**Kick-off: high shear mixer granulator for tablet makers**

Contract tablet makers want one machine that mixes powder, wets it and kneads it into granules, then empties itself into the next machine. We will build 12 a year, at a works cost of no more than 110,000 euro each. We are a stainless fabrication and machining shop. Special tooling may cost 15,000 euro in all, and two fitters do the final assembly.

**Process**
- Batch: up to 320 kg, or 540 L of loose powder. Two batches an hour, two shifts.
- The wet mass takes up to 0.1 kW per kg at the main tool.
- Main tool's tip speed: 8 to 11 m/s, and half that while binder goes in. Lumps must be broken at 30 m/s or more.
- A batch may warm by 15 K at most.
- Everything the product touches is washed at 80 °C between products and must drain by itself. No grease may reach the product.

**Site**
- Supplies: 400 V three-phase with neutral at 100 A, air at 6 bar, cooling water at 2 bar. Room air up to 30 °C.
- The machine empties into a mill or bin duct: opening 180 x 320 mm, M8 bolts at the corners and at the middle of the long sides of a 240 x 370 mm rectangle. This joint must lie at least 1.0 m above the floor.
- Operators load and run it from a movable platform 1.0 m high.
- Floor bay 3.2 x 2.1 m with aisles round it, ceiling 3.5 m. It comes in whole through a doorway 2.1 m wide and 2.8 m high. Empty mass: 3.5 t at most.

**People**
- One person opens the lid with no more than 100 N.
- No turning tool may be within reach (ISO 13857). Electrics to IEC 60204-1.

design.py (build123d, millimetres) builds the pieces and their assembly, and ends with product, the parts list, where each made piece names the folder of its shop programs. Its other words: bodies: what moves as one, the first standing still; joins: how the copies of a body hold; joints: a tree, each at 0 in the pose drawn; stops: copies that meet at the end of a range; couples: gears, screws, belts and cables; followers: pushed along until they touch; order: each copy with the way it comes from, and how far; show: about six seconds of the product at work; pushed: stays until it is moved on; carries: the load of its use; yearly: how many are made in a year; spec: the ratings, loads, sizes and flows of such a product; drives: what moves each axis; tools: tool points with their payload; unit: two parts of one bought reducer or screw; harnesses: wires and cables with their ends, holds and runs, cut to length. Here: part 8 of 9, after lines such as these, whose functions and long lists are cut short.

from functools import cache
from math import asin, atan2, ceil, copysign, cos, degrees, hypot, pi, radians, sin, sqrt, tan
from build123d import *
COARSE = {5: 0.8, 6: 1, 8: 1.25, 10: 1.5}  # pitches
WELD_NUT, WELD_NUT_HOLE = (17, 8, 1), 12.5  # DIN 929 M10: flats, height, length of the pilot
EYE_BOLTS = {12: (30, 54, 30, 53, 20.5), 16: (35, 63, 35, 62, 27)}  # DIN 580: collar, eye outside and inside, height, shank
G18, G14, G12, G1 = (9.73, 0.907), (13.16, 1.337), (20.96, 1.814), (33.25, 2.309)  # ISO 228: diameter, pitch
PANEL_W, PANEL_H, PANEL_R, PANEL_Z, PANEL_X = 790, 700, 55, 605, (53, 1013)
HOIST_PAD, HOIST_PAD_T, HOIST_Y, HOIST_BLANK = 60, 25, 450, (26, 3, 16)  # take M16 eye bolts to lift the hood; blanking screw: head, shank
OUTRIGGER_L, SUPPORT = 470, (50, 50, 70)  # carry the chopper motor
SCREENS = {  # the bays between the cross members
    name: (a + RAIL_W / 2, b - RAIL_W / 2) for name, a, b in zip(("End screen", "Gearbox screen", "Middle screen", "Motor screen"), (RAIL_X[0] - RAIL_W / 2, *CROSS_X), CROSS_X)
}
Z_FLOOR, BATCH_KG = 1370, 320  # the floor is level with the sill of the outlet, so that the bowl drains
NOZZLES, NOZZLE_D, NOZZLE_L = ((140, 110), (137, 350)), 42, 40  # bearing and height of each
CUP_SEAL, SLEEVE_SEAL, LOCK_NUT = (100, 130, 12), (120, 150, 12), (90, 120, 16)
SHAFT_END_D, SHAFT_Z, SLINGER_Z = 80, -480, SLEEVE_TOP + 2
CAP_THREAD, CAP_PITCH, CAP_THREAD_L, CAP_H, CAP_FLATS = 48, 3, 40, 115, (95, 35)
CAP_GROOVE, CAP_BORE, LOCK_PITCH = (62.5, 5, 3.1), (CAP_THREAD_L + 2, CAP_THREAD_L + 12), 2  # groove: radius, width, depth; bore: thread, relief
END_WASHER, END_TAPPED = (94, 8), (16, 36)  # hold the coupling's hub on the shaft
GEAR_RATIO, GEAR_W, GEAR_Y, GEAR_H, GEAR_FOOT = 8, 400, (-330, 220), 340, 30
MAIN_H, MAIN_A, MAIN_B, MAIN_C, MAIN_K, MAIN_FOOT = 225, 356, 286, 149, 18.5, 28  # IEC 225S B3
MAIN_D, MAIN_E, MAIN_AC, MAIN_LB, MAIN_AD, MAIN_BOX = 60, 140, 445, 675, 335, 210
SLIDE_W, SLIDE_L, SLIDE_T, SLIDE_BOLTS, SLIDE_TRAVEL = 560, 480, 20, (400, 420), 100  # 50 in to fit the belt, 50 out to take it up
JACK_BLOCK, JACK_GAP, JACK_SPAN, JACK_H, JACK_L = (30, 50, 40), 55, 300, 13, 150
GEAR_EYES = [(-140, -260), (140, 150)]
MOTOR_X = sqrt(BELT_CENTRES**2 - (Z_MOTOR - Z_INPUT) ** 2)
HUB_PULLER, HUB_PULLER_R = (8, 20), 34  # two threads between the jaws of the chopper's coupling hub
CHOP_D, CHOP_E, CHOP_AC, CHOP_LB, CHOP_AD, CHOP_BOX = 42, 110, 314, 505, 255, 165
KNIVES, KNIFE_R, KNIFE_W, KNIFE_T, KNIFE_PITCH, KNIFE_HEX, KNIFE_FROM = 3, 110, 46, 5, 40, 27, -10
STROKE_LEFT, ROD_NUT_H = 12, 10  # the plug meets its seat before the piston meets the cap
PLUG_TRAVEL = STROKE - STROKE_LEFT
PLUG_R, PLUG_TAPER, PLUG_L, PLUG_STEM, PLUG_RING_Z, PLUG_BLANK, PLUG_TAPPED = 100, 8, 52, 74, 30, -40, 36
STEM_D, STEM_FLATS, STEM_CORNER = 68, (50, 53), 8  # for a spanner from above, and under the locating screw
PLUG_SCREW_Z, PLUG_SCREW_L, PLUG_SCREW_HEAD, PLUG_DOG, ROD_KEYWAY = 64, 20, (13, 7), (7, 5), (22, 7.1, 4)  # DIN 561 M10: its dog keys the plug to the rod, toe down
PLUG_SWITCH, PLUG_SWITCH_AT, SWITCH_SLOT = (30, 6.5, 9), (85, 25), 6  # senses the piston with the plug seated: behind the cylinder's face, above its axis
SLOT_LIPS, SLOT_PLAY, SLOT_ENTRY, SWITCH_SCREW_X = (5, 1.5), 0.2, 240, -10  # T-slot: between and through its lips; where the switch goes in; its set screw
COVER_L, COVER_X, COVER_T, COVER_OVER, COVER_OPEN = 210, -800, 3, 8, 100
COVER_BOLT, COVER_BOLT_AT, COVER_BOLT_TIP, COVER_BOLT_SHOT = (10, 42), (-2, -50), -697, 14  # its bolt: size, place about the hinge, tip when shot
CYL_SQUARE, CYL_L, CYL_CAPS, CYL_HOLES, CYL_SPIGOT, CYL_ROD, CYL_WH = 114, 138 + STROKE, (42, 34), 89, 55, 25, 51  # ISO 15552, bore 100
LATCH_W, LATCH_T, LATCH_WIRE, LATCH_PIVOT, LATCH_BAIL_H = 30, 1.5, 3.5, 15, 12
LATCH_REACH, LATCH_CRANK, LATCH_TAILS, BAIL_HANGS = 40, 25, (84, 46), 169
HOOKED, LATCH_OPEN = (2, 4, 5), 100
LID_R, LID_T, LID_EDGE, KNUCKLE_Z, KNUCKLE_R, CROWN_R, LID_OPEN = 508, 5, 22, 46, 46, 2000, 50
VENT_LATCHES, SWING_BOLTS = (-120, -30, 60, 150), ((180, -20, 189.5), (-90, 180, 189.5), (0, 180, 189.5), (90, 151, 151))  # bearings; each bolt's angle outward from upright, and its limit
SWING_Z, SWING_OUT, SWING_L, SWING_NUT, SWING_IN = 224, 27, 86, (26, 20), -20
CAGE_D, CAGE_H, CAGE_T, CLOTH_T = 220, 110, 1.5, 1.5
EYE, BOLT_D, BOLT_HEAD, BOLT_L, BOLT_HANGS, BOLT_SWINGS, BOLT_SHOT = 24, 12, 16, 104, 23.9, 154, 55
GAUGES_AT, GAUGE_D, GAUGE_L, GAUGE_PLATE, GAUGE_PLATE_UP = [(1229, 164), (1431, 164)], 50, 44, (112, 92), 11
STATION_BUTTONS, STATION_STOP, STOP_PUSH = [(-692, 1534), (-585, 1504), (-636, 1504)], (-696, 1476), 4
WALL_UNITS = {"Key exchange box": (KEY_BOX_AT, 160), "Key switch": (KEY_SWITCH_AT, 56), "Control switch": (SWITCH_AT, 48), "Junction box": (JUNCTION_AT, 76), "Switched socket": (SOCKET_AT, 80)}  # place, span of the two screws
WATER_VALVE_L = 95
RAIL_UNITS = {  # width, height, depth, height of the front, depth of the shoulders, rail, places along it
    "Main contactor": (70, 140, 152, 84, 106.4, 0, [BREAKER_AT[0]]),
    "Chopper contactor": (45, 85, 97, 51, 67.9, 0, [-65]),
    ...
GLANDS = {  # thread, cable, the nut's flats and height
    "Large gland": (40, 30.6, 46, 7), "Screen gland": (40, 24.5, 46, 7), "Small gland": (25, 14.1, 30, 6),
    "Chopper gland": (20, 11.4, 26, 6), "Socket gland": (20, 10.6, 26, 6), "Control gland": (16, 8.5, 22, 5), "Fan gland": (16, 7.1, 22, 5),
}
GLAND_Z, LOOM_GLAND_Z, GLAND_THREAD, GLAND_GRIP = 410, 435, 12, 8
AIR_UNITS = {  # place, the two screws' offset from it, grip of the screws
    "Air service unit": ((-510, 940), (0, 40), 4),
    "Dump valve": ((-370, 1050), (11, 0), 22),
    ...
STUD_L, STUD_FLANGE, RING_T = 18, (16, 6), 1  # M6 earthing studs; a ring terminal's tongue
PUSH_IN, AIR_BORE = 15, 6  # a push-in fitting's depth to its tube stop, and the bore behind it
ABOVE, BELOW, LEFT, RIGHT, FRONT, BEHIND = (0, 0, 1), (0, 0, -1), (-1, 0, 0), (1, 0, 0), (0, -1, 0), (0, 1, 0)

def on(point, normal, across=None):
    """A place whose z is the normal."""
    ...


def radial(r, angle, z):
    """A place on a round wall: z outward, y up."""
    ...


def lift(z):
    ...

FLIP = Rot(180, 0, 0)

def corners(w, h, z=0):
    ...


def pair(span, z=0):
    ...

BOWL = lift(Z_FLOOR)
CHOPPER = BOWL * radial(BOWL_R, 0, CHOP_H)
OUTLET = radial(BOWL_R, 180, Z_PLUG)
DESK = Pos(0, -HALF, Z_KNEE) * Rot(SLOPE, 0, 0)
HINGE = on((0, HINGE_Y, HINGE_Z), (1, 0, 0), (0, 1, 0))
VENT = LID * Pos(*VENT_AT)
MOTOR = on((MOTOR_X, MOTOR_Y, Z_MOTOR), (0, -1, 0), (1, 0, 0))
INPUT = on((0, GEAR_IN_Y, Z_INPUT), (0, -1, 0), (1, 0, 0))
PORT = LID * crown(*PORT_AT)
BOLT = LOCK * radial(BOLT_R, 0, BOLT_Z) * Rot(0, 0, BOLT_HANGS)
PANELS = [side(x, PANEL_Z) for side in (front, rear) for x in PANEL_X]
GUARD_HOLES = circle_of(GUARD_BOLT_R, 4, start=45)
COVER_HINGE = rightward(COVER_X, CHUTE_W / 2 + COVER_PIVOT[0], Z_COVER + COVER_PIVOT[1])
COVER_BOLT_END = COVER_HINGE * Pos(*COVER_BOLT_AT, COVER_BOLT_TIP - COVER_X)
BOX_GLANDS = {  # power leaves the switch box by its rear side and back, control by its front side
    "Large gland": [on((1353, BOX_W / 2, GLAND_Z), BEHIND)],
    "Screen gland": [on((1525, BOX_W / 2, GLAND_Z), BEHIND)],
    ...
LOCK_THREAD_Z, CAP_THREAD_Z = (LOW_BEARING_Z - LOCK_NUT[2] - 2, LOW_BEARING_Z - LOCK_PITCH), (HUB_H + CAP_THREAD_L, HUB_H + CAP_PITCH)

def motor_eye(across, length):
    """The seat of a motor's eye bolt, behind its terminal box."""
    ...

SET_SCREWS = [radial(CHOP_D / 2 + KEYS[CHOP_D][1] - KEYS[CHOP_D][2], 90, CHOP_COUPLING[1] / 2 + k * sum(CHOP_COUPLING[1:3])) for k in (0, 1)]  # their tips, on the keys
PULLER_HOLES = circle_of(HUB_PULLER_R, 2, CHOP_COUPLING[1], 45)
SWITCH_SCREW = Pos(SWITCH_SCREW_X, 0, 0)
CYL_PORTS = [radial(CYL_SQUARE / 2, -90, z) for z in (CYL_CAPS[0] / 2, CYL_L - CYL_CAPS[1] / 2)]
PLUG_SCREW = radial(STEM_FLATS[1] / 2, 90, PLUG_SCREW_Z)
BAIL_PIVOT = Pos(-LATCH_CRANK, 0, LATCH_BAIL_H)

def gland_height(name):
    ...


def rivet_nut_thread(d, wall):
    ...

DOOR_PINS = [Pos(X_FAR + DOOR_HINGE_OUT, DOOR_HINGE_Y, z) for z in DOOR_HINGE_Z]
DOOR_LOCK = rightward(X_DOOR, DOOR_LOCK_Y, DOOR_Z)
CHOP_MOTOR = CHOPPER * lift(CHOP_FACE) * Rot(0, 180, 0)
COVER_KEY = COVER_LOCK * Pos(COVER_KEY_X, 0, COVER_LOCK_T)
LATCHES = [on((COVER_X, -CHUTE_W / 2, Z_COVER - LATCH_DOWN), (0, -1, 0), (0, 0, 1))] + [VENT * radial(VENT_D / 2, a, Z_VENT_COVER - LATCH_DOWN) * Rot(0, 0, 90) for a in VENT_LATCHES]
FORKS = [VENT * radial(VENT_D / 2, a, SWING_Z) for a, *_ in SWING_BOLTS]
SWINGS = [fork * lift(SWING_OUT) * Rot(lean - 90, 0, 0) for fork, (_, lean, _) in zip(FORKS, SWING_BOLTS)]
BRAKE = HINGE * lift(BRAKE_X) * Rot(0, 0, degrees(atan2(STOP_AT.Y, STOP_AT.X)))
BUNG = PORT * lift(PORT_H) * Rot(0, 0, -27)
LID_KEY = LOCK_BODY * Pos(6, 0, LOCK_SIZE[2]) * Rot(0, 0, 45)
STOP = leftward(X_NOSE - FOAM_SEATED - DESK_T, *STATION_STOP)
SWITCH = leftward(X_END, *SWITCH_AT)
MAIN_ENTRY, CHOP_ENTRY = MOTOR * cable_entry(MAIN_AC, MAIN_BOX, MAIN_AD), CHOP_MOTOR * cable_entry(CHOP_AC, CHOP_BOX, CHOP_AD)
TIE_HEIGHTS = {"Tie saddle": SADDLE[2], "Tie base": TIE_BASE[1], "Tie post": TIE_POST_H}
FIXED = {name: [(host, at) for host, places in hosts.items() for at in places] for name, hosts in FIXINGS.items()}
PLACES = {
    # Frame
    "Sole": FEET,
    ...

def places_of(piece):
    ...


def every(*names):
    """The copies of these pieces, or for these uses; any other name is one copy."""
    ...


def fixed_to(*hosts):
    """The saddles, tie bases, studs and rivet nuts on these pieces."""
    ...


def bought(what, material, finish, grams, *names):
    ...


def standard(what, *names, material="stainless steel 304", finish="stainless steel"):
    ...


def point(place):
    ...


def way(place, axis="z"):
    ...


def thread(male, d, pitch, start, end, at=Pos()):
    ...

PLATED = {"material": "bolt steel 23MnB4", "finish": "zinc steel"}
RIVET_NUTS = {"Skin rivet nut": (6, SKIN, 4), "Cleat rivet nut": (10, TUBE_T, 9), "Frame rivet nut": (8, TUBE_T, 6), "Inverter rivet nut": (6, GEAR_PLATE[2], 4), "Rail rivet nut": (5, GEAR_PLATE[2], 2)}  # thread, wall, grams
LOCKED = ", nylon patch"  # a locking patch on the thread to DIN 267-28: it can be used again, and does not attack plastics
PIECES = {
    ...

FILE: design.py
    **standard("ISO4762 M4x30" + LOCKED, "Valve screw"),
    **standard("ISO4762 M6x20" + LOCKED, "Cap screw M6"),
    **standard("ISO4762 M8x25" + LOCKED, "Mount screw"),
    **standard("ISO4762 M10x30" + LOCKED, "Cap screw M10"),
    **standard("ISO4762 M10x35" + LOCKED, "Sleeve screw"),
    **standard("ISO4762 M10x40", "Cylinder cap screw"),
    **standard("ISO4762 M12x40" + LOCKED, "Housing screw"),
    **standard("ISO4762 M12x120" + LOCKED, "Weight screw"),
    **standard("ISO4017 M8x16" + LOCKED, "Hexagon bolt M8", **PLATED),
    **standard("ISO4017 M8x20" + LOCKED, "Switch box bolt", **PLATED),
    **standard("ISO4017 M8x25" + LOCKED, "Air plate bolt", **PLATED),
    **standard("ISO4017 M10x20" + LOCKED, "Hinge pin screw"),
    **standard("ISO4017 M10x25" + LOCKED, "Cleat bolt"),
    **standard("ISO4017 M12x65" + LOCKED, "Hinge bolt"),
    **standard("ISO4017 M16x70" + LOCKED, "Swivel bolt"),
    **standard("ISO4017 M12x55", "Bung bolt"),
    **standard("ISO4017 M12x120", "Brake bolt"),
    **standard("ISO7040 M12", "Brake nut"),
    **standard("ISO4017 M16x35" + LOCKED, "Short bolt M16", **PLATED),
    **standard("ISO4017 M16x45" + LOCKED, "Long bolt M16", **PLATED),
    **standard("ROD M16x70" + LOCKED, "Motor stud", **PLATED),
    **standard("ISO4017 M16x80", "Support screw", **PLATED),
    **standard(f"ISO4017 M16x{JACK_L}", "Jack screw", **PLATED),
    **standard("ISO4017 M20x50" + LOCKED, "Gearbox bolt", **PLATED),
    **standard("ISO7089 M16", "Plain washer", **PLATED),
    **standard("ISO4032 M16", "Hexagon nut", **PLATED),
    **standard("ISO4026 M8x20" + LOCKED, "Hub set screw", **PLATED),
    **standard("ISO4026 M3x8" + LOCKED, "Switch set screw"),
    **bought("hexagon weld nut DIN 929 M10, stainless A2", "stainless steel 304", "stainless steel", 13, "Crest nut"),
    **{name: {"bought": f"blind rivet nut M{d}, countersunk head, for a {wall} wall, stainless A2", "material": "stainless steel 304", "finish": "stainless steel", "grams": grams} for name, (d, wall, grams) in RIVET_NUTS.items()},
    **standard("ISO4032 M5", "Panel nut"),
    **standard("ISO4032 M6", "Terminal nut"),
    **standard("DIN1587 M20", "Dome nut", material="stainless steel 316"),
    **standard("ISO2338 8x24", "Swing pin"),
    **standard("ISO2338 6x28", "Parallel pin"),
    **standard("DIN6799 8", "Eye clip"),
    **standard("RIVET 3x4", "Sign rivet"),
}

THREADS = {
    "Main shaft": [thread(True, CAP_THREAD, CAP_PITCH, *CAP_THREAD_Z), thread(True, LOCK_NUT[0], LOCK_PITCH, *LOCK_THREAD_Z), thread(False, END_TAPPED[0], 2, SHAFT_Z, SHAFT_Z + END_TAPPED[1] - 4)],
    "Motor slide": [thread(False, 16, 2, 0, SLIDE_T, hole) for hole in corners(MAIN_A, MAIN_B)],
    "Jack block": [thread(False, 16, 2, 0, -JACK_BLOCK[0], radial(JACK_BLOCK[0] / 2, 0, JACK_H))],
    "Support block": [thread(False, 16, 2, SUPPORT[2], SUPPORT[2] - 40)],
    "Cap nut": [thread(False, CAP_THREAD, CAP_PITCH, 0, CAP_BORE[0])],
    "Chopper coupling hub": [thread(False, 8, 1.25, 0, 23, SET_SCREWS[0])] + [thread(False, HUB_PULLER[0], 1.25, 0, -HUB_PULLER[1], hole) for hole in PULLER_HOLES],
    "Motor coupling hub": [thread(False, 8, 1.25, 0, 23, SET_SCREWS[1])],
    "Lock nut": [thread(False, LOCK_NUT[0], LOCK_PITCH, 0, LOCK_NUT[2])],
    "Plug": [thread(False, 20, 1.5, PLUG_STEM, PLUG_STEM - PLUG_TAPPED + 3), thread(False, 10, 1.5, 0, 10 - STEM_FLATS[1] / 2, PLUG_SCREW)],
    "Plug screw": [thread(True, 10, 1.5, 0, PLUG_DOG[1] - PLUG_SCREW_L)],
    "Cylinder rod": [thread(True, 20, 1.5, -CYL_WH - PLUG_TRAVEL, -CYL_WH - PLUG_TRAVEL - 40)],
    "Rod nut": [thread(False, 20, 1.5, 0, ROD_NUT_H)],
    "Plug switch": [thread(False, 3, 0.5, SLOT_PLAY, PLUG_SWITCH[2], SWITCH_SCREW)],
    "Cylinder front cap": [thread(False, *G12, 0, -14, CYL_PORTS[0])] + [thread(False, 10, 1.5, 0, 19, hole) for hole in corners(CYL_HOLES, CYL_HOLES)],
    "Cylinder barrel": [thread(False, 10, 1.5, 0, -24, hole) for hole in corners(CYL_HOLES, CYL_HOLES, CYL_L - CYL_CAPS[1])],
    "Cylinder rear cap": [thread(False, *G12, 0, -14, CYL_PORTS[1])],
    "Speed control elbow": [thread(True, *G12, 0, -10)],
    **{name: [thread(True, *G18, 0, -7)] for name in ("Push-in fitting", "Purge check valve", "Grease fitting", "Grease nipple")},
    **{name: [thread(True, d, pitch, 0, -EYE_BOLTS[d][4])] for name, d, pitch in (("Lifting eye", 16, 2), ("Chopper motor eye", 12, 1.75))},
    "Gearbox": [thread(False, 8, 1.25, GEAR_H, GEAR_H - 17, hole) for hole in GUARD_HOLES] + [thread(False, 16, 2, GEAR_H, GEAR_H - 30, Pos(*at)) for at in GEAR_EYES],
    "Blanking screw": [thread(True, 16, 2, 0, -HOIST_BLANK[2])],
    "Water valve": [thread(True, *G1, 0, -14), thread(False, *G1, WATER_VALVE_L, WATER_VALVE_L - 17)],
    "Relief valve": [thread(True, *G1, 0, -14)],
    "Spray nozzle": [thread(True, *G12, 0, -12)],
    "Temperature probe": [thread(True, *G14, 0, -12)],
    "Water socket": [thread(False, *G1, 0, NOZZLE_L)],
    "Swing bolt": [thread(True, 8, 1.25, 30, SWING_L)],
    "Cam lock": [thread(True, 22, 1.5, 0, -18)],
    "Cam lock nut": [thread(False, 22, 1.5, 0, 5)],
    "Cam lock spindle": [thread(True, 8, 1, -18, -24)],
    "Cam lock tongue": [thread(False, 8, 1, -18.1, -22.1)],
    **{name: [thread(True, 22, 1, 0, -20)] for name in ("Button bezel", "Button guard", "Black button", "Key selector", "Selector switch", "Pilot lamp", "Air indicator", "Desk emergency stop", "Emergency stop")},
    **{name: [thread(False, 22, 1, 0, -19)] for name in ("Contact block", "Lamp block")},
    "Signal led": [thread(True, 8, 0.75, 0, -12)],
    "Signal led nut": [thread(False, 8, 0.75, 0, 3)],
    **{name: [thread(True, *G14, -31, -GAUGE_L), thread(True, GAUGE_D, 1.5, 0, -20)] for name in ("Pressure gauge", "Purge gauge")},
    "Gauge fitting": [thread(False, *G14, -10, 0)],
    "Gauge ring": [thread(False, GAUGE_D, 1.5, 0, -8)],
    "Air inlet": [thread(True, *G12, 0, -22)],
    "Air inlet nut": [thread(False, *G12, 0, 7)],
    "Bulkhead union": [thread(True, 16, 1, 0, -20)],
    "Union nut": [thread(False, 16, 1, 0, 5)],
    **{name: [thread(True, d, 1.5, 0, -GLAND_THREAD)] for name, (d, *_) in GLANDS.items()},
    **{name + " nut": [thread(False, d, 1.5, 0, high)] for name, (d, *_, high) in GLANDS.items()},
    "Main motor": [thread(False, GLANDS["Screen gland"][0], 1.5, 0, -GLAND_THREAD - 3, MOTOR.inverse() * MAIN_ENTRY), thread(False, 16, 2, 0, -30, motor_eye(MAIN_AC, MAIN_LB))],
    "Chopper motor": [thread(False, GLANDS["Chopper gland"][0], 1.5, 0, -GLAND_THREAD - 3, CHOP_MOTOR.inverse() * CHOP_ENTRY), thread(False, 12, 1.75, 0, -24, motor_eye(CHOP_AC, CHOP_LB))],
    **{name: [thread(True, 6, 1, STUD_FLANGE[1], STUD_L)] for name in ("Earth stud", "Skin stud")},
    "Crest nut": [thread(False, 10, COARSE[10], -WELD_NUT[2], WELD_NUT[1])],
    **{name: [thread(False, d, COARSE[d], *rivet_nut_thread(d, wall))] for name, (d, wall, _) in RIVET_NUTS.items()},
    **{name: [thread(True, *G1, 0, -14)] for name in ("Hose tail", "Hose union")},
    "Indicator nut": [thread(False, 22, 1, 0, 5)],
    **{name: [thread(False, 5, 0.8, 0, 9, hole) for hole in pair(span)] for name, (_, span) in WALL_UNITS.items()},
}


def join(how, base, *names):
    """Each copy of these pieces is joined to the one copy."""
    return [[copy, *every(base), how] for copy in every(*names)]


def join_pairs(how, first, second):
    return [[a, b, how] for a, b in zip(every(first), every(second))]


JOINS = [
    # The frame is MIG welded, all stainless work TIG welded.
    *join_pairs("weld", "Leg", "Sole"), *join_pairs("weld", "Foot sleeve", "Sole"), *join_pairs("weld", "Foot cap", "Leg"), *join_pairs("weld", "Foot cap", "Foot sleeve"),
    *join("press", "Table", *every("Frame dowel")[:2]), *join("press", "Gearbox bed", *every("Frame dowel")[2:]),
    *join("weld", "Front rail", "Leg-1", "Leg-2", "Cross member", "End member", "Air column", "Column-1"),
    *join("weld", "Rear rail", "Leg-3", "Leg-4", "Cross member", "End member", "Column-2", "Column-3"),
    *join("weld", "Cross member-1", "Leg-1", "Leg-3"), *join("weld", "Cross member-4", "Leg-2", "Leg-4"),
    *join("weld", "Head beam-1", "Air column", "Column-2", "Tie beam"), *join("weld", "Head beam-2", "Column-1", "Column-3", "Tie beam"),
    *join("weld", "Table", "Head beam", "Tie beam"), *join("weld", "Post foot", "Hinge post"), *join("weld", "Hinge pad", "Hinge post"),
    *[[gusset, member, "weld"] for members in (2 * every("Air column", "Column"), every("Front rail", "Front rail", "Rear rail", "Rear rail", "Head beam", "Head beam")) for gusset, member in zip(every("Gusset"), members)],
    *[[cap, every("Front rail", "Rear rail", "Head beam", "Outrigger")[k // 2], "weld"] for k, cap in enumerate(every("Rail cap", "Beam cap"))],
    *[row for k, screen in enumerate(SCREENS) for row in join("weld", screen, *every("Cross member")[max(k - 1, 0):k + 1])], *join("weld", "End screen", "Front rail", "Rear rail"),
    *join("press", "End screen", "Drain bush-1"), *join("press", "Middle screen", "Drain bush-2"), *join("weld", "Column-1", "Grease block"),
    *join_pairs("weld", "Guard foot", "Guard shell"), *join_pairs("weld", "Guard top", "Guard shell"),
    *join("weld", "Outrigger", "Head beam-2", "Support block"), *join("weld", "Belt tray", "Cross member"),
    *join("weld", "Gearbox bed", "Cross member-1", "Cross member-2"), *join("weld", "Motor bed", "Cross member-3", "Cross member-4", "Jack block"),
    *join("weld", "Front skin", "Deck", "Nose wall", "Far wall", "Rib-1", "Rib-2", *every("Cleat")[:3]),
    *join("weld", "Rear skin", "Deck", "Nose wall", "Far wall", "Rib-3", "Rib-4", *every("Cleat")[3:], "Water socket-3", "Water socket-4"),
    *join("weld", "Deck", "Nose wall", "Far wall", "Rib-5", "Rib-6", "Lock pedestal", "Hinge seat"), *join("glue", "Deck", "Deck collar"), *join("glue", "Hinge seat", "Swivel liner"),
    *join("weld", "Deck", "Hoist pad"), *join("weld", "Nose wall", *every("Hoist pad")[:2]), *join("weld", "Far wall", *every("Hoist pad")[2:]),
    *join("weld", "End panel", "Edge bar", "End sill"), *join("glue", "Far wall", "Box gasket"),
    *join("weld", "Far wall", "Door hinge leaf"), *join("weld", "Door", "Door hinge knuckle", "Door rib", "Lock rib"), *join("glue", "Door", "Door gasket"), *join("snap", "Door", "Filter fan", "Outlet filter"),
    *[[grip, every("Sign panel", "Access panel", "Chopper hatch", "Water hatch")[k // 2], "snap"] for k, grip in enumerate(every("Recessed grip"))],
    *[[gasket, cover, "glue"] for gasket, cover in zip(every("Panel gasket", "Hatch gasket", "Water hatch gasket", "Desk gasket", "Button gasket", "Neck seal"), every("Sign panel", "Access panel", "Chopper hatch", "Water hatch", "Control plate", "Button plate", "Nose wall"))],
    *join("weld", "Bowl floor", "Bowl wall", "Bowl ring", "Floor boss", "Outlet seat"), *join("weld", "Bowl cone", "Lifting lug"),
    *join("weld", "Bowl wall", "Bowl cone", "Outlet seat", "Chopper boss", "Probe boss", "Jacket ring", "Jacket bar", "Jacket baffle", "Short jacket baffle"),
    *join("weld", "Jacket shell", "Jacket ring", "Jacket bar", "Chopper boss", "Probe boss", "Water socket-1", "Water socket-2", "Water socket-5"),
    *join("weld", "Chute back", "Outlet seat", "Chute", "Chute flange", "Chute neck"), *join("weld", "Chute neck-1", "Chute neck-2"),
    *join("weld", "Chute", "Chute flange", "Chute neck", "Chute doubler", "Cylinder pad", "Valve block", "Stay boss", "Cover hinge pad", "Latch base-1"),
    *join("press", "Cylinder pad", "Rod wiper"),
    *join("weld", "Chute cover", "Cover quadrant", "Cover hinge strap", "Latch hook-1"), *join("weld", "Chute stay", "Stay foot"), *join("press", "Chute", "Chute gasket"),
    *join("weld", "Impeller hub", "Impeller blade"),
    *join("snap", "Seal cup", "Air ring"), *join("snap", "Chopper housing", "Chopper air ring"),
    *join("press", "Seal cup", "Cup lip seal"), *join("press", "Bearing sleeve", "Sleeve lip seal"),
    *join("press", "Main shaft", "Top bearing inner ring", "Thrust shaft washer", "Low bearing inner ring", "Slinger"),
    *join("press", "Main shaft", "Spindle coupling hub"), *join("press", "Gearbox output", "Gearbox coupling hub"),  # each hub's own two screws clamp it on its keyed shaft
    *join("press", "Gearbox input", "Gearbox bush"), *join("press", "Main motor shaft", "Motor bush"),  # its own screws draw each slit bush into the cone, which clamps it on the keyed shaft
    *join("press", "Chopper housing", "Chopper lip seal"),
    *join("press", "Chopper shaft", "Chopper bearing inner ring", "Chopper coupling hub"), *join("press", "Chopper motor shaft", "Motor coupling hub"),
    *join("weld", "Lid", "Lid handle", "Lid arm", "Vent collar", "Binder ferrule", "Port neck", "Lock strap"), *join("press", "Lid", "Lid seal"),
    *join("weld", "Binder ferrule", "Nozzle adaptor"), *join("weld", "Filter cage", "Cage floor"), *join("weld", "Port neck", "Port grid"),
    *join("weld", "Hinge tube", "Lid arm", "Weight rod"), *join("press", "Hinge tube", "Hinge bush"), *join("weld", "Weight shell", "Weight end", "Weight rod"),
    *join("weld", "Hinge base", "Hinge stand"), *join("weld", "Lid stop", "Hinge stand"),
    *join("weld", "Vent collar", "Vent grid", "Swing fork", *every("Latch base")[1:]), *join("press", "Vent collar", "Vent seal"), *join_pairs("press", "Swing pin", "Swing fork"),
    *join("weld", "Vent cover", "Vent spigot", "Filter cage", *every("Latch hook")[1:]), *join("clamp", "Filter sleeve", "Filter clip"), *join("press", "Filter cage", "Filter sleeve"),
    *join("weld", "Wing handle", "Wing hub", "Wing knob"), *join("weld", "Bung disc-1", "Bung bolt"), *join("press", "Lid bolt", "Bolt cross pin"), *join("weld", "Slope bracket", "Bracket pin"),
    *join_pairs("clamp", "Meter clip", "Meter case"), *[[dial, case, "glue"] for dial, case in zip(every("Timer dial", "Meter dial"), every("Meter case"))],  # the dials come fitted in their cases
    *join("press", "Timer dial", "Timer knob"), *join("glue", "End panel", "Control switch legend"),
    *join("weld", "Switch box", "Switch box floor", "Switch box roof", "Plate pillar"),
    *[row for name, (*_, rail, _) in RAIL_UNITS.items() for row in join("snap", every("DIN rail", "Terminal rail")[rail], name)],
    *[[copy, *every(host), {"Tie base": "glue", "Tie post": "glue", "Skin rivet nut": "crimp"}.get(name, "weld")] for name, rows in FIXED.items() for copy, (host, _) in zip(every(name), rows)],
    *join("weld", "Crest rib", "Crest nut"), *join("crimp", "Mounting plate", "Inverter rivet nut", "Rail rivet nut"),
    *[[nut, every(*hosts)[k // each], "crimp"] for name, each, *hosts in (("Cleat rivet nut", 3, "Front rail", "Rear rail"), ("Frame rivet nut", 4, "End member", "Air column")) for k, nut in enumerate(every(name))],
    *join("press", "End panel", *every("Cable bush")[:-1]), *join("press", "Nose wall", every("Cable bush")[-1]), *join("press", "Dump valve", "Silencer"),
]

STUD_NUTS = dict(zip(every("Earth stud", "Skin stud", "Earth screw"), zip(every("Terminal lock washer"), every("Terminal nut"))))
LEVERS = every("Latch lever", "Short latch lever")

BODIES = {
    "frame": every("Table"),
    "impeller": every("Main shaft", "Top bearing inner ring", "Bearing spacer", "Thrust shaft washer", "Low bearing inner ring", "Lock nut", "Slinger", "Shaft key", "End washer", "End bolt", "Hub key", "Height spacer", "Impeller hub", "Impeller blade",
                      "Cap nut", "Cap O-ring", "Gearbox coupling hub", "Spindle coupling hub", "Main coupling spider", "Gearbox output"),
    "gearbox input": every("Gearbox input", "Gearbox pulley", "Gearbox bush"),
    "main rotor": every("Main motor shaft", "Motor pulley", "Motor bush"),
    "chopper": every("Chopper shaft", "Chopper bearing inner ring", "Chopper key", "Knife spacer", "Chopper knife", "Knife collar", "Dome nut", "Chopper coupling hub", "Motor coupling hub", "Hub set screw", "Chopper coupling spider", "Chopper motor shaft"),
    "plug": every("Plug", "Plug O-ring", "Plug stop ring", "Plug screw", "Rod nut", "Cylinder rod"),
    "lid": every("Lid", "Lid seal", "Lid handle", "Lid arm", "Hinge tube", "Hinge bush", "Weight rod", "Weight shell", "Weight core", "Weight end", "Weight sealing washer", "Weight screw", "Vent collar", "Vent grid", "Vent seal",
                 "Swing fork", "Swing pin", "Binder ferrule", "Nozzle adaptor", "Spray nozzle", "Port neck", "Port grid", "Lock strap", *every("Latch base")[1:]),
    "vent cover": every("Vent cover", "Vent spigot", "Filter cage", "Cage floor", "Filter sleeve", "Filter clip", *every("Latch hook")[1:]),
    **{f"swing bolt {k}": [f"Swing bolt-{k}", f"Swing nut-{k}"] for k in range(1, 5)},
    "port bung": every("Port bung", "Bung disc", "Bung bolt", "Wing hub", "Wing handle", "Wing knob"),
    "bolt eye": every("Bolt eye", "Eye clip"),
    "lid bolt": every("Lid bolt", "Bolt cross pin"),
    "lid key": every("Lid key", "Key tag"),
    "chute cover": every("Chute cover", "Cover hinge strap", "Latch hook-1", "Cover quadrant"),
    "cover bolt": every("Cover bolt"),
    "cover key": every("Cover key"),
    **{f"latch lever {k + 1}": [lever] for k, lever in enumerate(LEVERS)},
    **{f"latch bail {k + 1}": [bail] for k, bail in enumerate(every("Latch bail"))},
    # The main switch handle turns in its plate, and holds the door shut while it is on
    "door": every("Door", "Door rib", "Lock rib", "Door gasket", "Door hinge knuckle", "Cam lock", "Cam lock nut", "Filter fan", "Outlet filter", "Main switch plate", "Main switch handle", *every("Panel nut")[3:], *every("Breaker screw")[4:],
                  *fixed_to("Door"), *STUD_NUTS[fixed_to("Door")[-1]]),
    "door lock": every("Cam lock spindle", "Cam lock tongue"),
    "control switch": every("Control switch knob"),
    "emergency stop": every("Emergency stop head"),
}


def joint(name, kind, carrier, place, axis="z", sign=1, **more):
    """A joint that moves the body of its own name, along an axis of the place."""
    return {"name": name, "type": kind, "on": carrier, "moves": name, "at": point(place), "axis": [sign * v + 0.0 for v in way(place, axis)], **more}


JOINTS = [
    joint("impeller", "hinge", "frame", BOWL),
    joint("gearbox input", "hinge", "frame", INPUT),
    joint("main rotor", "hinge", "frame", MOTOR),
    joint("chopper", "hinge", "frame", CHOPPER, sign=-1),
    joint("plug", "slide", "frame", OUTLET, range=[0, PLUG_TRAVEL]),
    # With vent cover and bung on, the lid leans shut; without them it leans open. The brake holds it at any angle
    joint("lid", "hinge", "frame", HINGE, sign=-1, range=[0, LID_OPEN], holds_by=["Brake jaw-1", "Hinge tube-1"]),
    *[joint(f"swing bolt {k + 1}", "hinge", "lid", SWINGS[k], "x", range=[SWING_IN - lean, limit - lean], holds_by="hand") for k, (_, lean, limit) in enumerate(SWING_BOLTS)],
    joint("port bung", "slide", "lid", PORT, range=[0, 60], loose=True),
    joint("bolt eye", "hinge", "lid", BOLT, sign=-1, range=[0, BOLT_SWINGS], holds_by="hand"),
    joint("lid bolt", "slide", "bolt eye", BOLT, "x", range=[0, BOLT_SHOT], after={"bolt eye": BOLT_HANGS}, holds_by="hand"),
    joint("lid key", "hinge", "frame", LID_KEY, sign=-1, range=[0, 90]),
    joint("cover key", "hinge", "frame", COVER_KEY, range=[0, 90]),
    joint("cover bolt", "slide", "frame", COVER_BOLT_END, sign=-1, range=[0, COVER_BOLT_SHOT], after={"cover key": 90}),  # the key draws it by a cam inside the lock
    joint("chute cover", "hinge", "frame", COVER_HINGE, sign=-1, range=[0, COVER_OPEN], after={"cover key": 90, "cover bolt": COVER_BOLT_SHOT}, holds_by="hand"),
    # A hooked latch is held past centre by its gasket; only an open one swings
    *[joint(f"latch lever {k}", "hinge", "lid" if k > 1 else "frame", latch * lift(LATCH_PIVOT), "y", range=[0, LATCH_OPEN], holds_by="hand") for k, latch in enumerate(LATCHES, 1)],
    *[joint(f"latch bail {k}", "hinge", f"latch lever {k}", latch * BAIL_PIVOT, "y", -1, **({"range": [0, BAIL_HANGS]} if k in HOOKED else {"slack": True})) for k, latch in enumerate(LATCHES, 1)],
    joint("vent cover", "slide", "lid", VENT, range=[0, CAGE_H + 20], comes_out=True, holds_by="hand",
          after={"swing bolt 1": 180 - SWING_IN} | {f"latch lever {k}": LATCH_OPEN for k in HOOKED} | {f"latch bail {k}": BAIL_HANGS for k in HOOKED}),
    joint("door", "hinge", "frame", DOOR_PINS[0], range=[0, 182], after={"door lock": 90}),
    joint("door lock", "hinge", "door", DOOR_LOCK, range=[0, 90]),
    joint("control switch", "hinge", "frame", SWITCH, sign=-1, range=[0, 90]),
    joint("emergency stop", "slide", "frame", STOP, sign=-1, range=[0, STOP_PUSH]),
]


def put(side, travel, *names):
    return {"put": every(*names), "from": side, "travel": travel}


def in_turn(side, travel, *names):
    return [put(side, travel, name) for name in names]


def place_of(copy):
    name, _, number = copy.rpartition("-")
    return places_of(name)[int(number) - 1]


def by_path(name, *moves):
    """A step for each copy: the moves from its place outward; one that differs from copy to copy is a function of the place."""
    return [{"put": [copy], "path": [move(place_of(copy).position) if callable(move) else move for move in moves]} for copy in every(name)]


def along_own(travel, *names, sign=1):
    """Steps that bring these copies in along their own z, those of one direction together."""
    sides = {}
    for copy in every(*names):
        sides.setdefault(tuple(sign * v + 0.0 for v in way(place_of(copy))), []).append(copy)
    return [put(list(side), travel, *copies) for side, copies in sides.items()]


def stud_nuts(*studs):
    return [step for names in zip(*[STUD_NUTS[stud] for stud in studs]) for step in along_own(25, *names)]


def fixings(*hosts, travel=25):
    copies = fixed_to(*hosts)
    return along_own(travel, *copies) + stud_nuts(*[copy for copy in copies if copy in STUD_NUTS])


def under_hinge(copy):
    """The step for what is led down between the lid's arms, and up against the hinge tube."""
    return {"put": [copy], "path": [[-35 * v for v in way(BRAKE, "y")], [-300 * v for v in way(BRAKE, "x")]]}


def group(name, first, *steps):
    return {"group": name, "steps": [{"put": every(*first)}, *steps]}


ORDER = [
    # Frame: it is painted after its last weld, and gets nuts, bushes and fittings only then; each weldment likewise
    # The base lies on its back while the legs are welded on; each is painted before its sleeve shuts it in.
    group("base", ["Front rail", "Rear rail"], put(ABOVE, 200, "Cross member", "End member"), *in_turn(BELOW, 300, "Leg", "Foot cap", "Sole", "Foot sleeve")), {"put": ["@base"]},
    put(ABOVE, 100, *SCREENS), *along_own(20, "Rail cap"), *fixings("Front rail", "Rear rail", "Cross member", "End member"),
    *in_turn(ABOVE, 200, "Gearbox bed", "Motor bed", "Belt tray", "Jack block", "Air column", "Column", "Head beam", "Tie beam", "Outrigger", "Support block", "Table"),
    *along_own(20, "Beam cap"), *[put(way(place * Rot(0, 0, 45), "x"), 30, gusset) for gusset, place in zip(every("Gusset"), PLACES["Gusset"])], put(FRONT, 100, "Grease block"),
    *fixings("Air column", "Column", "Head beam", "Tie beam", "Outrigger"), *along_own(40, "Cleat rivet nut", "Frame rivet nut", "Drain bush", "Floor gland", "Grease nipple", "Grease fitting-2"), put(ABOVE, 30, "Floor gland nut"),
    # Main drive
    group("gearbox", ["Gearbox", "Gearbox input", "Gearbox output"], put(ABOVE, 40, "Lifting eye-1", "Lifting eye-2")), group("main motor", ["Main motor", "Main motor cowl", "Main motor shaft"], put(ABOVE, 120, "Lifting eye-3")),
    put(LEFT, 900, "@gearbox"), *by_path("Gearbox bolt", [0, 0, 70], lambda p: [0, copysign(700, p.Y), 0]), *by_path("Frame dowel", [0, 0, 70], lambda p: [0, copysign(700, p.Y), 0]),
    *in_turn(ABOVE, 130, "Gearbox coupling hub", "Main coupling spider"),
    *in_turn(ABOVE, 70, "Motor slide", *every("Plain washer")[6:10], "Slide bolt"), *[step for name in (*every("Hexagon nut")[:2], "Jack screw") for step in by_path(name, [-110, 0, 0], [0, 0, 120], [1300, 0, 0])],
    put(ABOVE, 70, "Motor stud"), {"put": ["@main motor"], "path": [[0, 0, 70], [900, 0, 0]]},
    *[step for name in (*every("Plain washer")[10:], *every("Hexagon nut")[2:6]) for step in by_path(name, [0, 0, 24], lambda p: [copysign(100, p.X - MOTOR_X), 0, 0], lambda p: [0, copysign(800, p.Y), 0])],

    put(FRONT, 150, "Gearbox pulley", "Motor pulley"), put(FRONT, 150, "Gearbox bush", "Motor bush"), {"put": ["Belt-1"], "in_place": "wound"},  # laid on with the motor slid in, then jacked tight
    # Bowl, with its chute and spindle
    group("chute", ["Chute"], put(ABOVE, 520, "Chute doubler"), *in_turn(LEFT, 80, "Cylinder pad", "Valve block"), put(FRONT, 60, "Stay boss"), put(BEHIND, 30, "Cover hinge pad"), put(FRONT, 60, "Latch base-1", "Latch lever-1", "Latch bail-1")),
    group("main shaft", ["Main shaft"], put(BELOW, 350, "Top bearing outer ring", "Top bearing inner ring"), put(BELOW, 350, "Bearing spacer"), put(BELOW, 350, "Thrust housing washer", "Thrust balls", "Thrust shaft washer")),
    group("seal cup", ["Seal cup"], put(ABOVE, 50, "Cup O-ring"), put(FRONT, 30, "Purge check valve-1", "Push-in fitting-1")),
    group("spindle", ["Bearing sleeve"], put(ABOVE, 400, "@main shaft"), put(BELOW, 200, "Low bearing outer ring", "Low bearing inner ring"), *in_turn(BELOW, 200, "Lock nut", "Bearing cap", *every("Bearing cap screw")[:6]),
          put(FRONT, 40, "Grease fitting-1"), *in_turn(ABOVE, 350, "Sleeve lip seal", "Slinger", "@seal cup"), put(BELOW, 60, "Sleeve screw"), *along_own(30, "Shaft key"), *in_turn(BELOW, 120, "Spindle coupling hub", "End washer", "End bolt"),
          *in_turn(ABOVE, 280, "Cup lip seal", "Air ring", "Height spacer"), *along_own(30, "Hub key")),
    group("impeller", ["Impeller hub"], *[put(way(place, "x"), 100, f"Impeller blade-{k + 1}") for k, place in enumerate(PLACES["Impeller blade"])]),
    group("bowl", ["Bowl floor"], *in_turn(BELOW, 80, "Floor boss", "Bowl ring"), *in_turn(ABOVE, 450, "Bowl wall", "Jacket ring-1", "Jacket bar", "Jacket baffle", "Short jacket baffle", "Jacket ring-2", "Jacket shell"), put(LEFT, 200, "Outlet seat"),
          *along_own(100, "Chopper boss", "Probe boss", "Water socket-1", "Water socket-2", "Water socket-5"), put(ABOVE, 100, "Bowl cone"), *along_own(30, "Lifting lug"),
          *in_turn(LEFT, 250, "Chute neck-1", "Chute neck-2", "Chute back", "@chute"), put(BELOW, 50, "Chute flange"),
          # The impeller is wider than the mouth: it goes through tilted, one blade after the other.
          {"put": ["@impeller"], "turn": {"at": [-525, 100, Z_FLOOR + 40], "axis": way(Rot(0, 0, 228) * Rot(0, 2, 0), "x"), "angle": 39}, "path": [[30, -105, 140], [75, -205, 265], [130, 225, 280], [0, 0, 300]]},
          put(BELOW, 300, "@spindle"), put(BELOW, 60, *every("Housing screw")[:8])),
    put(ABOVE, 1300, "@bowl"), *[step for name in (*every("Plain washer")[:6], "Bowl bolt") for step in by_path(name, [0, 0, -170], lambda p: [0.15 * -p.X, copysign(900, p.Y), 0])],
    group("hinge posts", ["Post foot"], *in_turn(ABOVE, 50, "Hinge post", "Hinge pad")), put(BEHIND, 300, "@hinge posts"), *by_path("Post bolt", [0, 0, 45], [0, 200, 0]),
    *[step for k, side in ((1, -1), (2, 1)) for step in (
        group(f"guard {k}", [f"Guard foot-{k}"], *in_turn(ABOVE, 30, f"Guard shell-{k}", f"Guard top-{k}")), {"put": [f"@guard {k}"], "path": [[0, 0, 70], [0, side * 900, 0]]})],
    *by_path("Guard bolt", [0, 0, 90], lambda p: [0, copysign(800, p.Y), 0]),
    # Impeller and chopper
    *in_turn(ABOVE, 600, "Cap O-ring", "Cap nut"),
    group("chopper shaft", ["Chopper shaft"], put(LEFT, 260, "Chopper bearing outer ring-1", "Chopper bearing inner ring-1"), put(RIGHT, 100, "Chopper bearing outer ring-2", "Chopper bearing inner ring-2"), *along_own(20, "Chopper key")),
    group("chopper hub", ["Chopper coupling hub"], *along_own(30, "Hub set screw-1")),
    group("chopper", ["Chopper housing"], *in_turn(LEFT, 60, "Chopper O-ring-2", "Chopper O-ring-1"),
          *in_turn(RIGHT, 520, "@chopper shaft", "Chopper bearing cap", *every("Bearing cap screw")[6:], "@chopper hub", "Chopper coupling spider"), *in_turn(LEFT, 220, "Chopper lip seal", "Chopper air ring")),
    *in_turn(ABOVE, 60, *every("Hexagon nut")[6:], "Support screw"), *in_turn(RIGHT, 350, "@chopper", *every("Housing screw")[8:], "Chopper motor plate", "Motor plate screw"),
    group("chopper motor", ["Chopper motor", "Chopper motor cowl", "Chopper motor shaft"], put(LEFT, 80, "Motor coupling hub"), *along_own(30, "Hub set screw-2"), put(ABOVE, 120, "Chopper motor eye")), put(RIGHT, 200, "@chopper motor"),
    *by_path("Chopper motor bolt", [47, 0, 0], lambda p: [0, copysign(300, p.Y), 0]),
    *in_turn(LEFT, 170, *[f"{name}-{k + 1}" for k in range(KNIVES) for name in ("Knife spacer", "Chopper knife")], "Knife collar", "Dome nut"), *along_own(110, "Temperature probe"), *along_own(70, "Purge check valve-2", "Push-in fitting-2", "Relief valve", "Hose tail-1", "Hose tail-2"), *fixings("Chute"),
    # Discharge
    # Nut and plug are turned onto the rod as the cylinder comes in; the locating screw goes home only over the keyway, and the nut is then tightened against the stem's flats
    group("plug", ["Plug"], *in_turn(RIGHT, 90, "Plug stop ring", "Plug O-ring"), put(LEFT, 40, "Rod nut")), {"put": ["@plug"], "path": [[-120, 0, 0], [0, 0, 500]]}, put(LEFT, 40, "Rod wiper"),
    group("cylinder", ["Cylinder front cap", "Cylinder barrel", "Cylinder rear cap", "Cylinder rod"], put(LEFT, 50, "Cylinder cap screw"), *in_turn(RIGHT, 280, "Cylinder mount", "Cylinder screw"),
          *by_path("Plug switch", [PLUG_SWITCH_AT[0] - SLOT_ENTRY, 0, 0], [0, 20, 0]), put(BEHIND, 20, "Switch set screw")),
    put(LEFT, 50, "Signal valve"), put(LEFT, 50, *every("Valve screw")[4:]), *in_turn(LEFT, 350, "@cylinder", "Mount screw"), *by_path("Plug screw", [0, 0, 25], [-60, 0, 0], [0, 0, 400]),
    put(BELOW, 30, "Speed control elbow"), *fixings("Cylinder barrel"), put(ABOVE, 50, "Chute gasket"),
    group("chute cover", ["Chute cover"], put(FRONT, 30, "Latch hook-1"), put(BEHIND, 80, "Cover hinge leaf", "Cover hinge strap"), put(BELOW, 30, "Cover quadrant")),
    {"put": ["@chute cover"], "path": [[0, 4, 0], [0, 0, 100]]}, put(BEHIND, 50, "Dock switch"),
    {"put": every("Cover lock", "Cover bolt", "Cover key"), "path": [[0, 0.5, 0], [-10, 0, 0], [0, 80, 0]]}, put(BEHIND, 50, "Cover hinge screw"),
    # Switch box and air plate
    group("switchgear", ["Mounting plate"], *fixings("Mounting plate"), put(RIGHT, 30, "Inverter rivet nut", "Rail rivet nut"), put(RIGHT, 100, "DIN rail", "Terminal rail", "Wiring duct-1", "Wiring duct-2", "Riser duct"),
          *in_turn(RIGHT, 300, "Rail screw", "Inverter", "Inverter screw", "Main breaker", *RAIL_UNITS), put(RIGHT, 300, *every("Breaker screw")[:4])),
    group("switch box", ["Switch box"], put(BELOW, 30, "Switch box floor"), put(ABOVE, 30, "Switch box roof"), put(RIGHT, 320, "Plate pillar"), *fixings("Switch box", "Switch box floor"),
          *along_own(40, *[copy for name, places in BOX_GLANDS.items() for copy in every(name)[:len(places)]]), *along_own(30, *[name + " nut" for name in BOX_GLANDS])),
    put(RIGHT, 400, "@switch box"), put(ABOVE, 30, "Switch box bolt"), *in_turn(RIGHT, 350, "@switchgear", "Mounting plate bolt"), *along_own(30, "Screen gland-2", "Chopper gland-2"),
    group("air plate", ["Air plate"], *fixings("Air plate"), put(RIGHT, 50, *AIR_UNITS), put(RIGHT, 120, *every("Valve screw")[:4], "Air unit screw"), put(ABOVE, 30, "Silencer")),
    {"put": ["@air plate"], "path": [[10, 0, 0], [0, -750, 0]]}, put(RIGHT, 30, "Air plate bolt"),
    # Cabinet
    group("end panel", ["End panel"], *along_own(20, "Edge bar", sign=-1), put(RIGHT, 80, "End sill"), put(LEFT, 150, "Key exchange box", "Master key"), put(LEFT, 150, "Control switch", "Control switch knob"), put(LEFT, 50, "Control switch legend"),
          put(LEFT, 150, "Switched socket", "Socket flap"), put(LEFT, 150, "Key switch", "Key switch flap"), put(LEFT, 150, "Junction box", "Air inlet", "Tag"), put(RIGHT, 70, "Wall unit screw", "Air inlet nut", "Wiring duct-3"),
          put(LEFT, 30, *every("Sign rivet")[4:], "Duct screw"), put(RIGHT, 70, *every("Panel nut")[:3], *every("Cable bush")[:-1]), *fixings("End panel", "Wiring duct-3")),
    {"put": ["@end panel"], "path": [[0, 0, -50], [0, -1700, 0]]},
    group("stay", ["Chute stay"], put(RIGHT, 20, "Stay foot")), put(FRONT, 150, "@stay"), *along_own(30, "Stay screw"),
    group("door", ["Door"], *in_turn(LEFT, 60, "Door rib", "Lock rib"), put(RIGHT, 30, "Door hinge knuckle"), *fixings("Door"), put(LEFT, 30, "Door gasket"),
          put(RIGHT, 50, "Cam lock", "Cam lock spindle"), put(LEFT, 50, "Cam lock nut")),
    group("hood", ["Deck"], put(BELOW, 50, "Rib-5", "Rib-6"), put(FRONT, 300, "Front skin"), put(BEHIND, 100, "Rear skin"), put(BEHIND, 80, "Rib-1", "Rib-2", *every("Cleat")[:3]), put(FRONT, 80, "Rib-3", "Rib-4", *every("Cleat")[3:]),
          put(LEFT, 50, "Nose wall"), *in_turn(RIGHT, 50, "Far wall", "Door hinge leaf"), put(BEHIND, 50, "Water socket-3", "Water socket-4"), put(BELOW, 50, "Crest rib", "Hoist pad"), put(BELOW, 50, "Crest nut"), put(ABOVE, 50, "Lock pedestal", "Hinge seat", "Crest screw"),
          put(LEFT, 50, "Bulkhead union"), put(RIGHT, 50, "Union nut"), *in_turn(way(DESK), 60, "Gauge plate", "Pressure gauge", "Purge gauge"), *along_own(50, "Gauge ring", sign=-1), *along_own(30, "Gauge fitting"),
          *fixings("Front skin", travel=80), *fixings("Rear skin", "Deck", "Nose wall", "Far wall"), put(RIGHT, 30, every("Cable bush")[-1], "Neck seal"), put(LEFT, 20, "Box gasket"),
          *in_turn(FRONT, 40, "Hose union", "Water valve", "Hose tail-3")),
    {"put": ["@hood"], "path": [[0, 0, 230], [16, 0, 0], [0, 0, 1670]]}, put(ABOVE, 40, "@door") | {"turn": {"at": point(DOOR_PINS[0]), "axis": ABOVE, "angle": 90}},
    *by_path("Cleat bolt", [0, 0, 80], lambda p: [PANEL_X[p.X > 0] - p.X, 0, 0], lambda p: [0, copysign(200, p.Y), 0]), *along_own(30, "Edge screw", "Deck collar", "Blanking screw"),
    # Lid
    group("hinge", ["Hinge base"], put(ABOVE, 50, "Hinge stand"), put(BEHIND, 80, "Lid stop")), *in_turn(ABOVE, 80, "Swivel liner", "@hinge"),
    {"put": every("Swivel bush"), "path": [[0, 0, 60], [0, -150, 0], [0, 0, 200]]}, *in_turn(ABOVE, 80, "Swivel bolt", "Hinge bolt"),  # the bush goes in under the lid's stop
    group("vent", ["Vent cover"], put(ABOVE, 50, "Vent spigot"), *along_own(20, *every("Latch hook")[1:]), *in_turn(BELOW, 130, "Filter cage", "Cage floor", "Filter sleeve", "Filter clip")),
    group("ferrule", ["Binder ferrule"], put(BELOW, 20, "Nozzle adaptor")),
    group("lid bolt", ["Bolt eye"], *along_own(130, "Lid bolt"), *along_own(40, "Bolt cross pin")),
    *[group(f"swing bolt {k}", [f"Swing bolt-{k}"], *along_own(30, f"Swing nut-{k}")) for k in range(1, 5)],
    group("lid", ["Lid"], put(ABOVE, 100, "@ferrule"), put(ABOVE, 100, "Vent collar", "Lid arm", "Lock strap"), *[put(way(place, "x"), 50, f"Lid handle-{k + 1}") for k, place in enumerate(PLACES["Lid handle"])],
          *along_own(40, "Port neck", "Swing fork"), *along_own(60, "Port grid"), put(ABOVE, 130, "Vent grid"), put(BEHIND, 80, "Hinge tube"), *along_own(30, "Weight rod"),
          *[{"put": [f"Latch base-{k + 1}", f"Latch bail-{k + 1}", LEVERS[k]], "path": [[0, 0, 6], [20 * v for v in way(LATCHES[k])], [0, 0, 300]]} for k in range(1, 5)],
          # The welding is done before any seal goes on; the hooked latches stand open while the filter goes in.
          put(ABOVE, 130, "Vent seal"), put(ABOVE, 130, "@vent") | {"aside": {copy: [20 * v for v in way(LATCHES[k - 1])] for k in HOOKED for copy in (f"Latch bail-{k}", LEVERS[k - 1])}},
          *[put(way(fork * Rot(-30, 0, 0)), 30, f"@swing bolt {k + 1}") for k, fork in enumerate(FORKS)], *along_own(30, "Swing pin"), *along_own(50, "Hinge bush"),
          put(way(BOLT), 30, "@lid bolt"), put(BELOW, 30, "Eye clip"), put(BELOW, 60, "Lid seal", "Spray nozzle")),
    put(ABOVE, 300, "@lid"), put(RIGHT, 240, "Hinge pin"), *in_turn(LEFT, 40, "Hinge pin cap", "Hinge pin screw"),
    under_hinge("Brake jaw-2"), *in_turn(way(BRAKE, "y"), 120, "Brake jaw-1", *every("Brake spring"), "Brake bolt"), under_hinge("Brake nut-1"),
    group("counterweight", ["Weight shell"], put(RIGHT, 420, "Weight core"), put(LEFT, 20, "Weight end-1"), put(RIGHT, 20, "Weight end-2")), put(way(PLACES["Weight rod"][0]), 200, "@counterweight"), *in_turn(ABOVE, 140, "Weight sealing washer", "Weight screw"),
    group("wing nut", ["Wing hub"], put(way(PORT), 20, "Wing handle"), put(way(BUNG, "y"), 20, "Wing knob")),
    group("bung", ["Bung bolt"], *in_turn(way(PORT), 70, "Bung disc-1", "Port bung", "Bung disc-2", "@wing nut")), put(way(PORT), 60, "@bung"),
    put(ABOVE, 100, "Lid lock", "Lid key", "Key tag"), put(ABOVE, 100, "Lock screw"),
    # Controls and covers
    group("control plate", ["Control plate"], *fixings("Control plate"), put(way(DESK * FLIP), 40, "Desk gasket"), *[put(way(DESK), 80, *names) for names in (every("Button bezel")[:3] + every("Start button")[:3], ["Button guard", "Stop button", *every("Start button")[6:]], ["Desk emergency stop", "Desk stop head"],
          ["Meter case", "Meter dial", "Timer dial", "Timer knob"], ["Black button", "Key selector", "Selector switch", "Pilot lamp", "Air indicator", "Signal led"])],
          *along_own(80, *every("Contact block")[:-4], "Lamp block", "Meter clip", sign=-1), *along_own(80, "Signal led nut", "Indicator nut")),
    put(way(DESK), 100, "@control plate"), *along_own(30, *every("Control plate screw")[:8]),
    group("button plate", ["Button plate"], *fixings("Button plate"), put(RIGHT, 30, "Button gasket"), put(LEFT, 50, *every("Button bezel")[3:], *every("Start button")[3:6]), put(LEFT, 50, "Emergency stop", "Emergency stop head"), put(RIGHT, 50, *every("Contact block")[-4:])),
    put(LEFT, 80, "@button plate"), put(LEFT, 30, *every("Control plate screw")[8:]),
    put(BEHIND, 170, "Hood fan"), put(RIGHT, 120, "Filter fan"), put(RIGHT, 50, "Main switch plate", "Main switch handle"), put(RIGHT, 50, *every("Breaker screw")[4:]),
    {"put": every("Cam lock tongue"), "turn": {"at": point(DOOR_LOCK), "axis": RIGHT, "angle": -90}, "path": [[-20, 0, 0], [0, 150, 290], [80, 0, 0]]},
    *[step for nut in every("Panel nut")[3:] for step in by_path(nut, [-25, 0, 0], [0, -150, 0], [80, 0, 0])], put(RIGHT, 120, "Outlet filter"),
    *[step for k, (panel, place) in enumerate(zip(every("Sign panel", "Access panel"), PANELS)) for step in (
        group(f"panel {k + 1}", [panel], put(way(place), 40, f"Recessed grip-{2 * k + 1}", f"Recessed grip-{2 * k + 2}", f"Earth screw-{k + 1}"), *along_own(30, every("Earth nut")[k]),
              *stud_nuts(f"Earth screw-{k + 1}"), *along_own(40, f"Panel gasket-{k + 1}", sign=-1), *(in_turn(FRONT, 20, "Warning sign", *every("Sign rivet")[:4]) if k == 0 else [])),
        put(way(place), 60, f"@panel {k + 1}"))],
    group("hatch", ["Chopper hatch"], *fixings("Chopper hatch"), put(LEFT, 30, "Hatch gasket"), put(RIGHT, 40, *every("Recessed grip")[-3:-1])), put(RIGHT, 60, "@hatch"),
    group("water hatch", ["Water hatch"], put(FRONT, 30, "Water hatch gasket"), put(BEHIND, 40, every("Recessed grip")[-1])), put(BEHIND, 60, "@water hatch"),
    group("bracket", ["Slope bracket"], put(RIGHT, 30, "Bracket pin")), put(way(DESK), 50, "@bracket"), *along_own(50, "Panel screw"),
]


# ======== Wiring and piping, all


class Harness:
    """Ends, holds, and the runs between them. A run is cut to the length of its way, with every corner rounded."""

    STIFF = {"ferrule": 5, "ring M6": 11}

    def __init__(self, name, after=None):
        self.data = {"name": name, "ends": {}, "holds": {}, "runs": [], "wires": [], "cables": []} | ({"after": after} if after else {})
        self.stops, self.pins, self.sunk = {}, {}, {}

    def end(self, tag, copy, by, place, pins=("1",), pitch=0, **more):
        """Wires leave along the place's z, and stand in a row along its x. A pin is known as device.pin; the device is the tag's first word."""
        row = {"pins": {pin: point(place * Pos(pitch * (k - (len(pins) - 1) / 2), 0)) for k, pin in enumerate(pins)}} if pitch else {}
        self.data["ends"][tag] = {"on": every(copy)[0], "by": by, "at": point(place), "out": way(place), **row, **more}
        self.stops[tag] = ((place * lift(self.STIFF.get(by, 0))).position, [Vector(way(place))])
        self.pins |= {f"{tag.split()[0]}.{pin}": f"{tag}.{pin if pitch else 1}" for pin in pins}
        return tag

    def port(self, copy, mouth):
        """A push-in fitting: the tube goes in up to its stop."""
        tag = self.end(f"port {len(self.stops) + 1}", copy, "fitting", mouth * lift(-PUSH_IN))
        self.stops[tag], self.sunk[tag] = (mouth.position, self.stops[tag][1]), PUSH_IN
        return tag

    def stud(self, tag, host, k, out):
        copy, place = fixing(host, k, "Earth stud", "Skin stud")
        return self.end(tag, copy, "ring M6", on((place * lift(STUD_FLANGE[1])).position, out), row=way(place))

    def passes(self, kind, tag, at, along, **how):
        self.data[kind][tag] = how | {"at": point(Pos(at)), "along": list(along)}
        self.stops[tag] = (Vector(at), [Vector(along), -Vector(along)])
        return tag

    def strip(self, tag, at, along):
        return self.passes("ends", tag, at, along, by="strip")

    def open(self, tag, at):
        self.data["ends"][tag], self.stops[tag] = {"by": "open", "at": at, "out": ABOVE}, (Vector(at), [Vector(ABOVE)])
        return tag

    def fork(self, tag, at, along):
        return self.passes("holds", tag, at, along)

    def gland(self, name, k=0):
        copy, place = f"{name}-{k + 1}", places_of(name)[k] * lift(gland_height(name) - GLAND_GRIP / 2)
        return self.passes("holds", copy, place.position, way(place), by=copy)

    def ties(self, d, host, *numbers):
        """Cable ties round a bundle of that diameter, on these saddles or bases of the piece."""
        found = [fixing(host, k, *TIE_HEIGHTS) for k in numbers]
        return [self.passes("holds", copy, (at * lift(d / 2 + TIE_HEIGHTS[copy.rpartition("-")[0]])).position, way(at, "x"), tie=copy) for copy, at in found]

    def run(self, r, first, *steps, slack=0, **more):
        """steps: ends and holds in turn, and the corners between them; r: the radius of the bends."""
        via, last, bends = [first], first, []
        for step in steps:
            if not isinstance(step, str):
                bends.append(Vector(step))
                continue
            (a, leaves), (b, arrives) = self.stops[last], self.stops[step]
            u, v = max(leaves, key=([*bends, b][0] - a).dot), max(arrives, key=([a, *bends][-1] - b).dot)
            length, points = rounded_way([a, *lead(a, u, bends[0], r), *bends, *lead(b, v, bends[-1], r), b], r) if bends else free_way(a, u, b, v)
            via += [round(length + slack + self.sunk.get(last, 0) + self.sunk.get(step, 0)), *[[round(x, 1) for x in p] for p in points], step]
            last, bends = step, []
        self.data["runs"].append({"via": via, **more})

    def wire(self, size, amps, nets):
        """Each net is a chain of wires from pin to pin."""
        for net, chain in nets.items():
            pins = [self.pins[pin] for pin in chain.split()]
            self.data["wires"] += [[net, a, b, f"{size} mm2 {colour(net)}", amps * (net.split("_")[-1] not in ("N", "PE"))] for a, b in zip(pins, pins[1:])]

    def cable(self, kind, size, amps, nets, a, b):
        """A cable between two strips; its cores go on as the pins strip.net."""
        self.data["cables"].append({"kind": kind, "from": a, "to": b, "cores": [[net, str(k), str(k), colour(net), amps * (net.split("_")[-1] not in ("N", "PE"))] for k, net in enumerate(nets, 1)]})
        self.pins |= {f"{strip}.{net}": f"{strip}.{k}" for strip in (a, b) for k, net in enumerate(nets, 1)}
        return lambda strip, pins: self.wire(size, amps, {net: f"{strip}.{net} {pins[net]}" for net in nets})

    def hose(self, kind, d, a, b):
        self.data["cables"].append({"kind": kind, "d": d, "from": a, "to": b})


def fixing(host, k, *names):
    return [(copy, at) for name in names for copy, (piece, at) in zip(every(name), FIXED[name]) if piece == host][k]


def lead(at, out, corner, r):
    """A further corner, where the first one doesn't lie straight ahead."""
    return [at + out * min(r, (corner - at).length / 2)] * ((corner - at).get_angle(out) > 1)


def free_way(a, u, b, v):
    """The length of the bow that leaves a along u and b along v, and points on it."""
    reach = (b - a).length / (3 * cos(radians(u.get_angle(-v)) / 4) ** 2)
    bow = Edge.make_bezier(a, a + u * reach, b + v * reach, b)
    return bow.length, [bow @ (k / 6) for k in range(1, 6) if bow.length > (b - a).length + 0.1]


def rounded_way(path, r):
    """The length of a way whose corners are rounded, and the points where each bend starts, turns and ends."""
    legs = [b - a for a, b in zip(path, path[1:])]
    halves = [0, *[radians(a.get_angle(b)) / 2 for a, b in zip(legs, legs[1:])], 0]
    length, points = sum(leg.length for leg in legs), []
    for k, half in enumerate(halves):
        if half > 0.01:
            fits = min(r, *[legs[j].length / (tan(halves[j]) + tan(halves[j + 1])) for j in (k - 1, k)])
            into, out = legs[k - 1].normalized(), legs[k].normalized()
            length -= 2 * fits * (tan(half) - half)
            points += [path[k] - into * fits * tan(half), path[k] + (out - into).normalized() * fits * (1 / cos(half) - 1), path[k] + out * fits * tan(half)]
    return length, [p for before, p in zip(path[:1] + points, points) if min((p - before).length, (p - path[-1]).length) > 2]


def colour(net):
    """IEC 60204-1: power black, neutral light blue, 24 V DC blue."""
    return "green-yellow" if net == "PE" else "light blue" if net.split("_")[-1] == "N" else "black" if net[-2:] in PHASES else "blue"


def three_phase(prefix, *devices):
    """The nets of a three-phase link; a device's poles are 1, 3, 5 above (.1) and 2, 4, 6 below (.2)."""
    return {prefix + phase: " ".join(f"{device[:-1]}{int(device[-1]) + 2 * k}" for device in devices) for k, phase in enumerate(PHASES)}
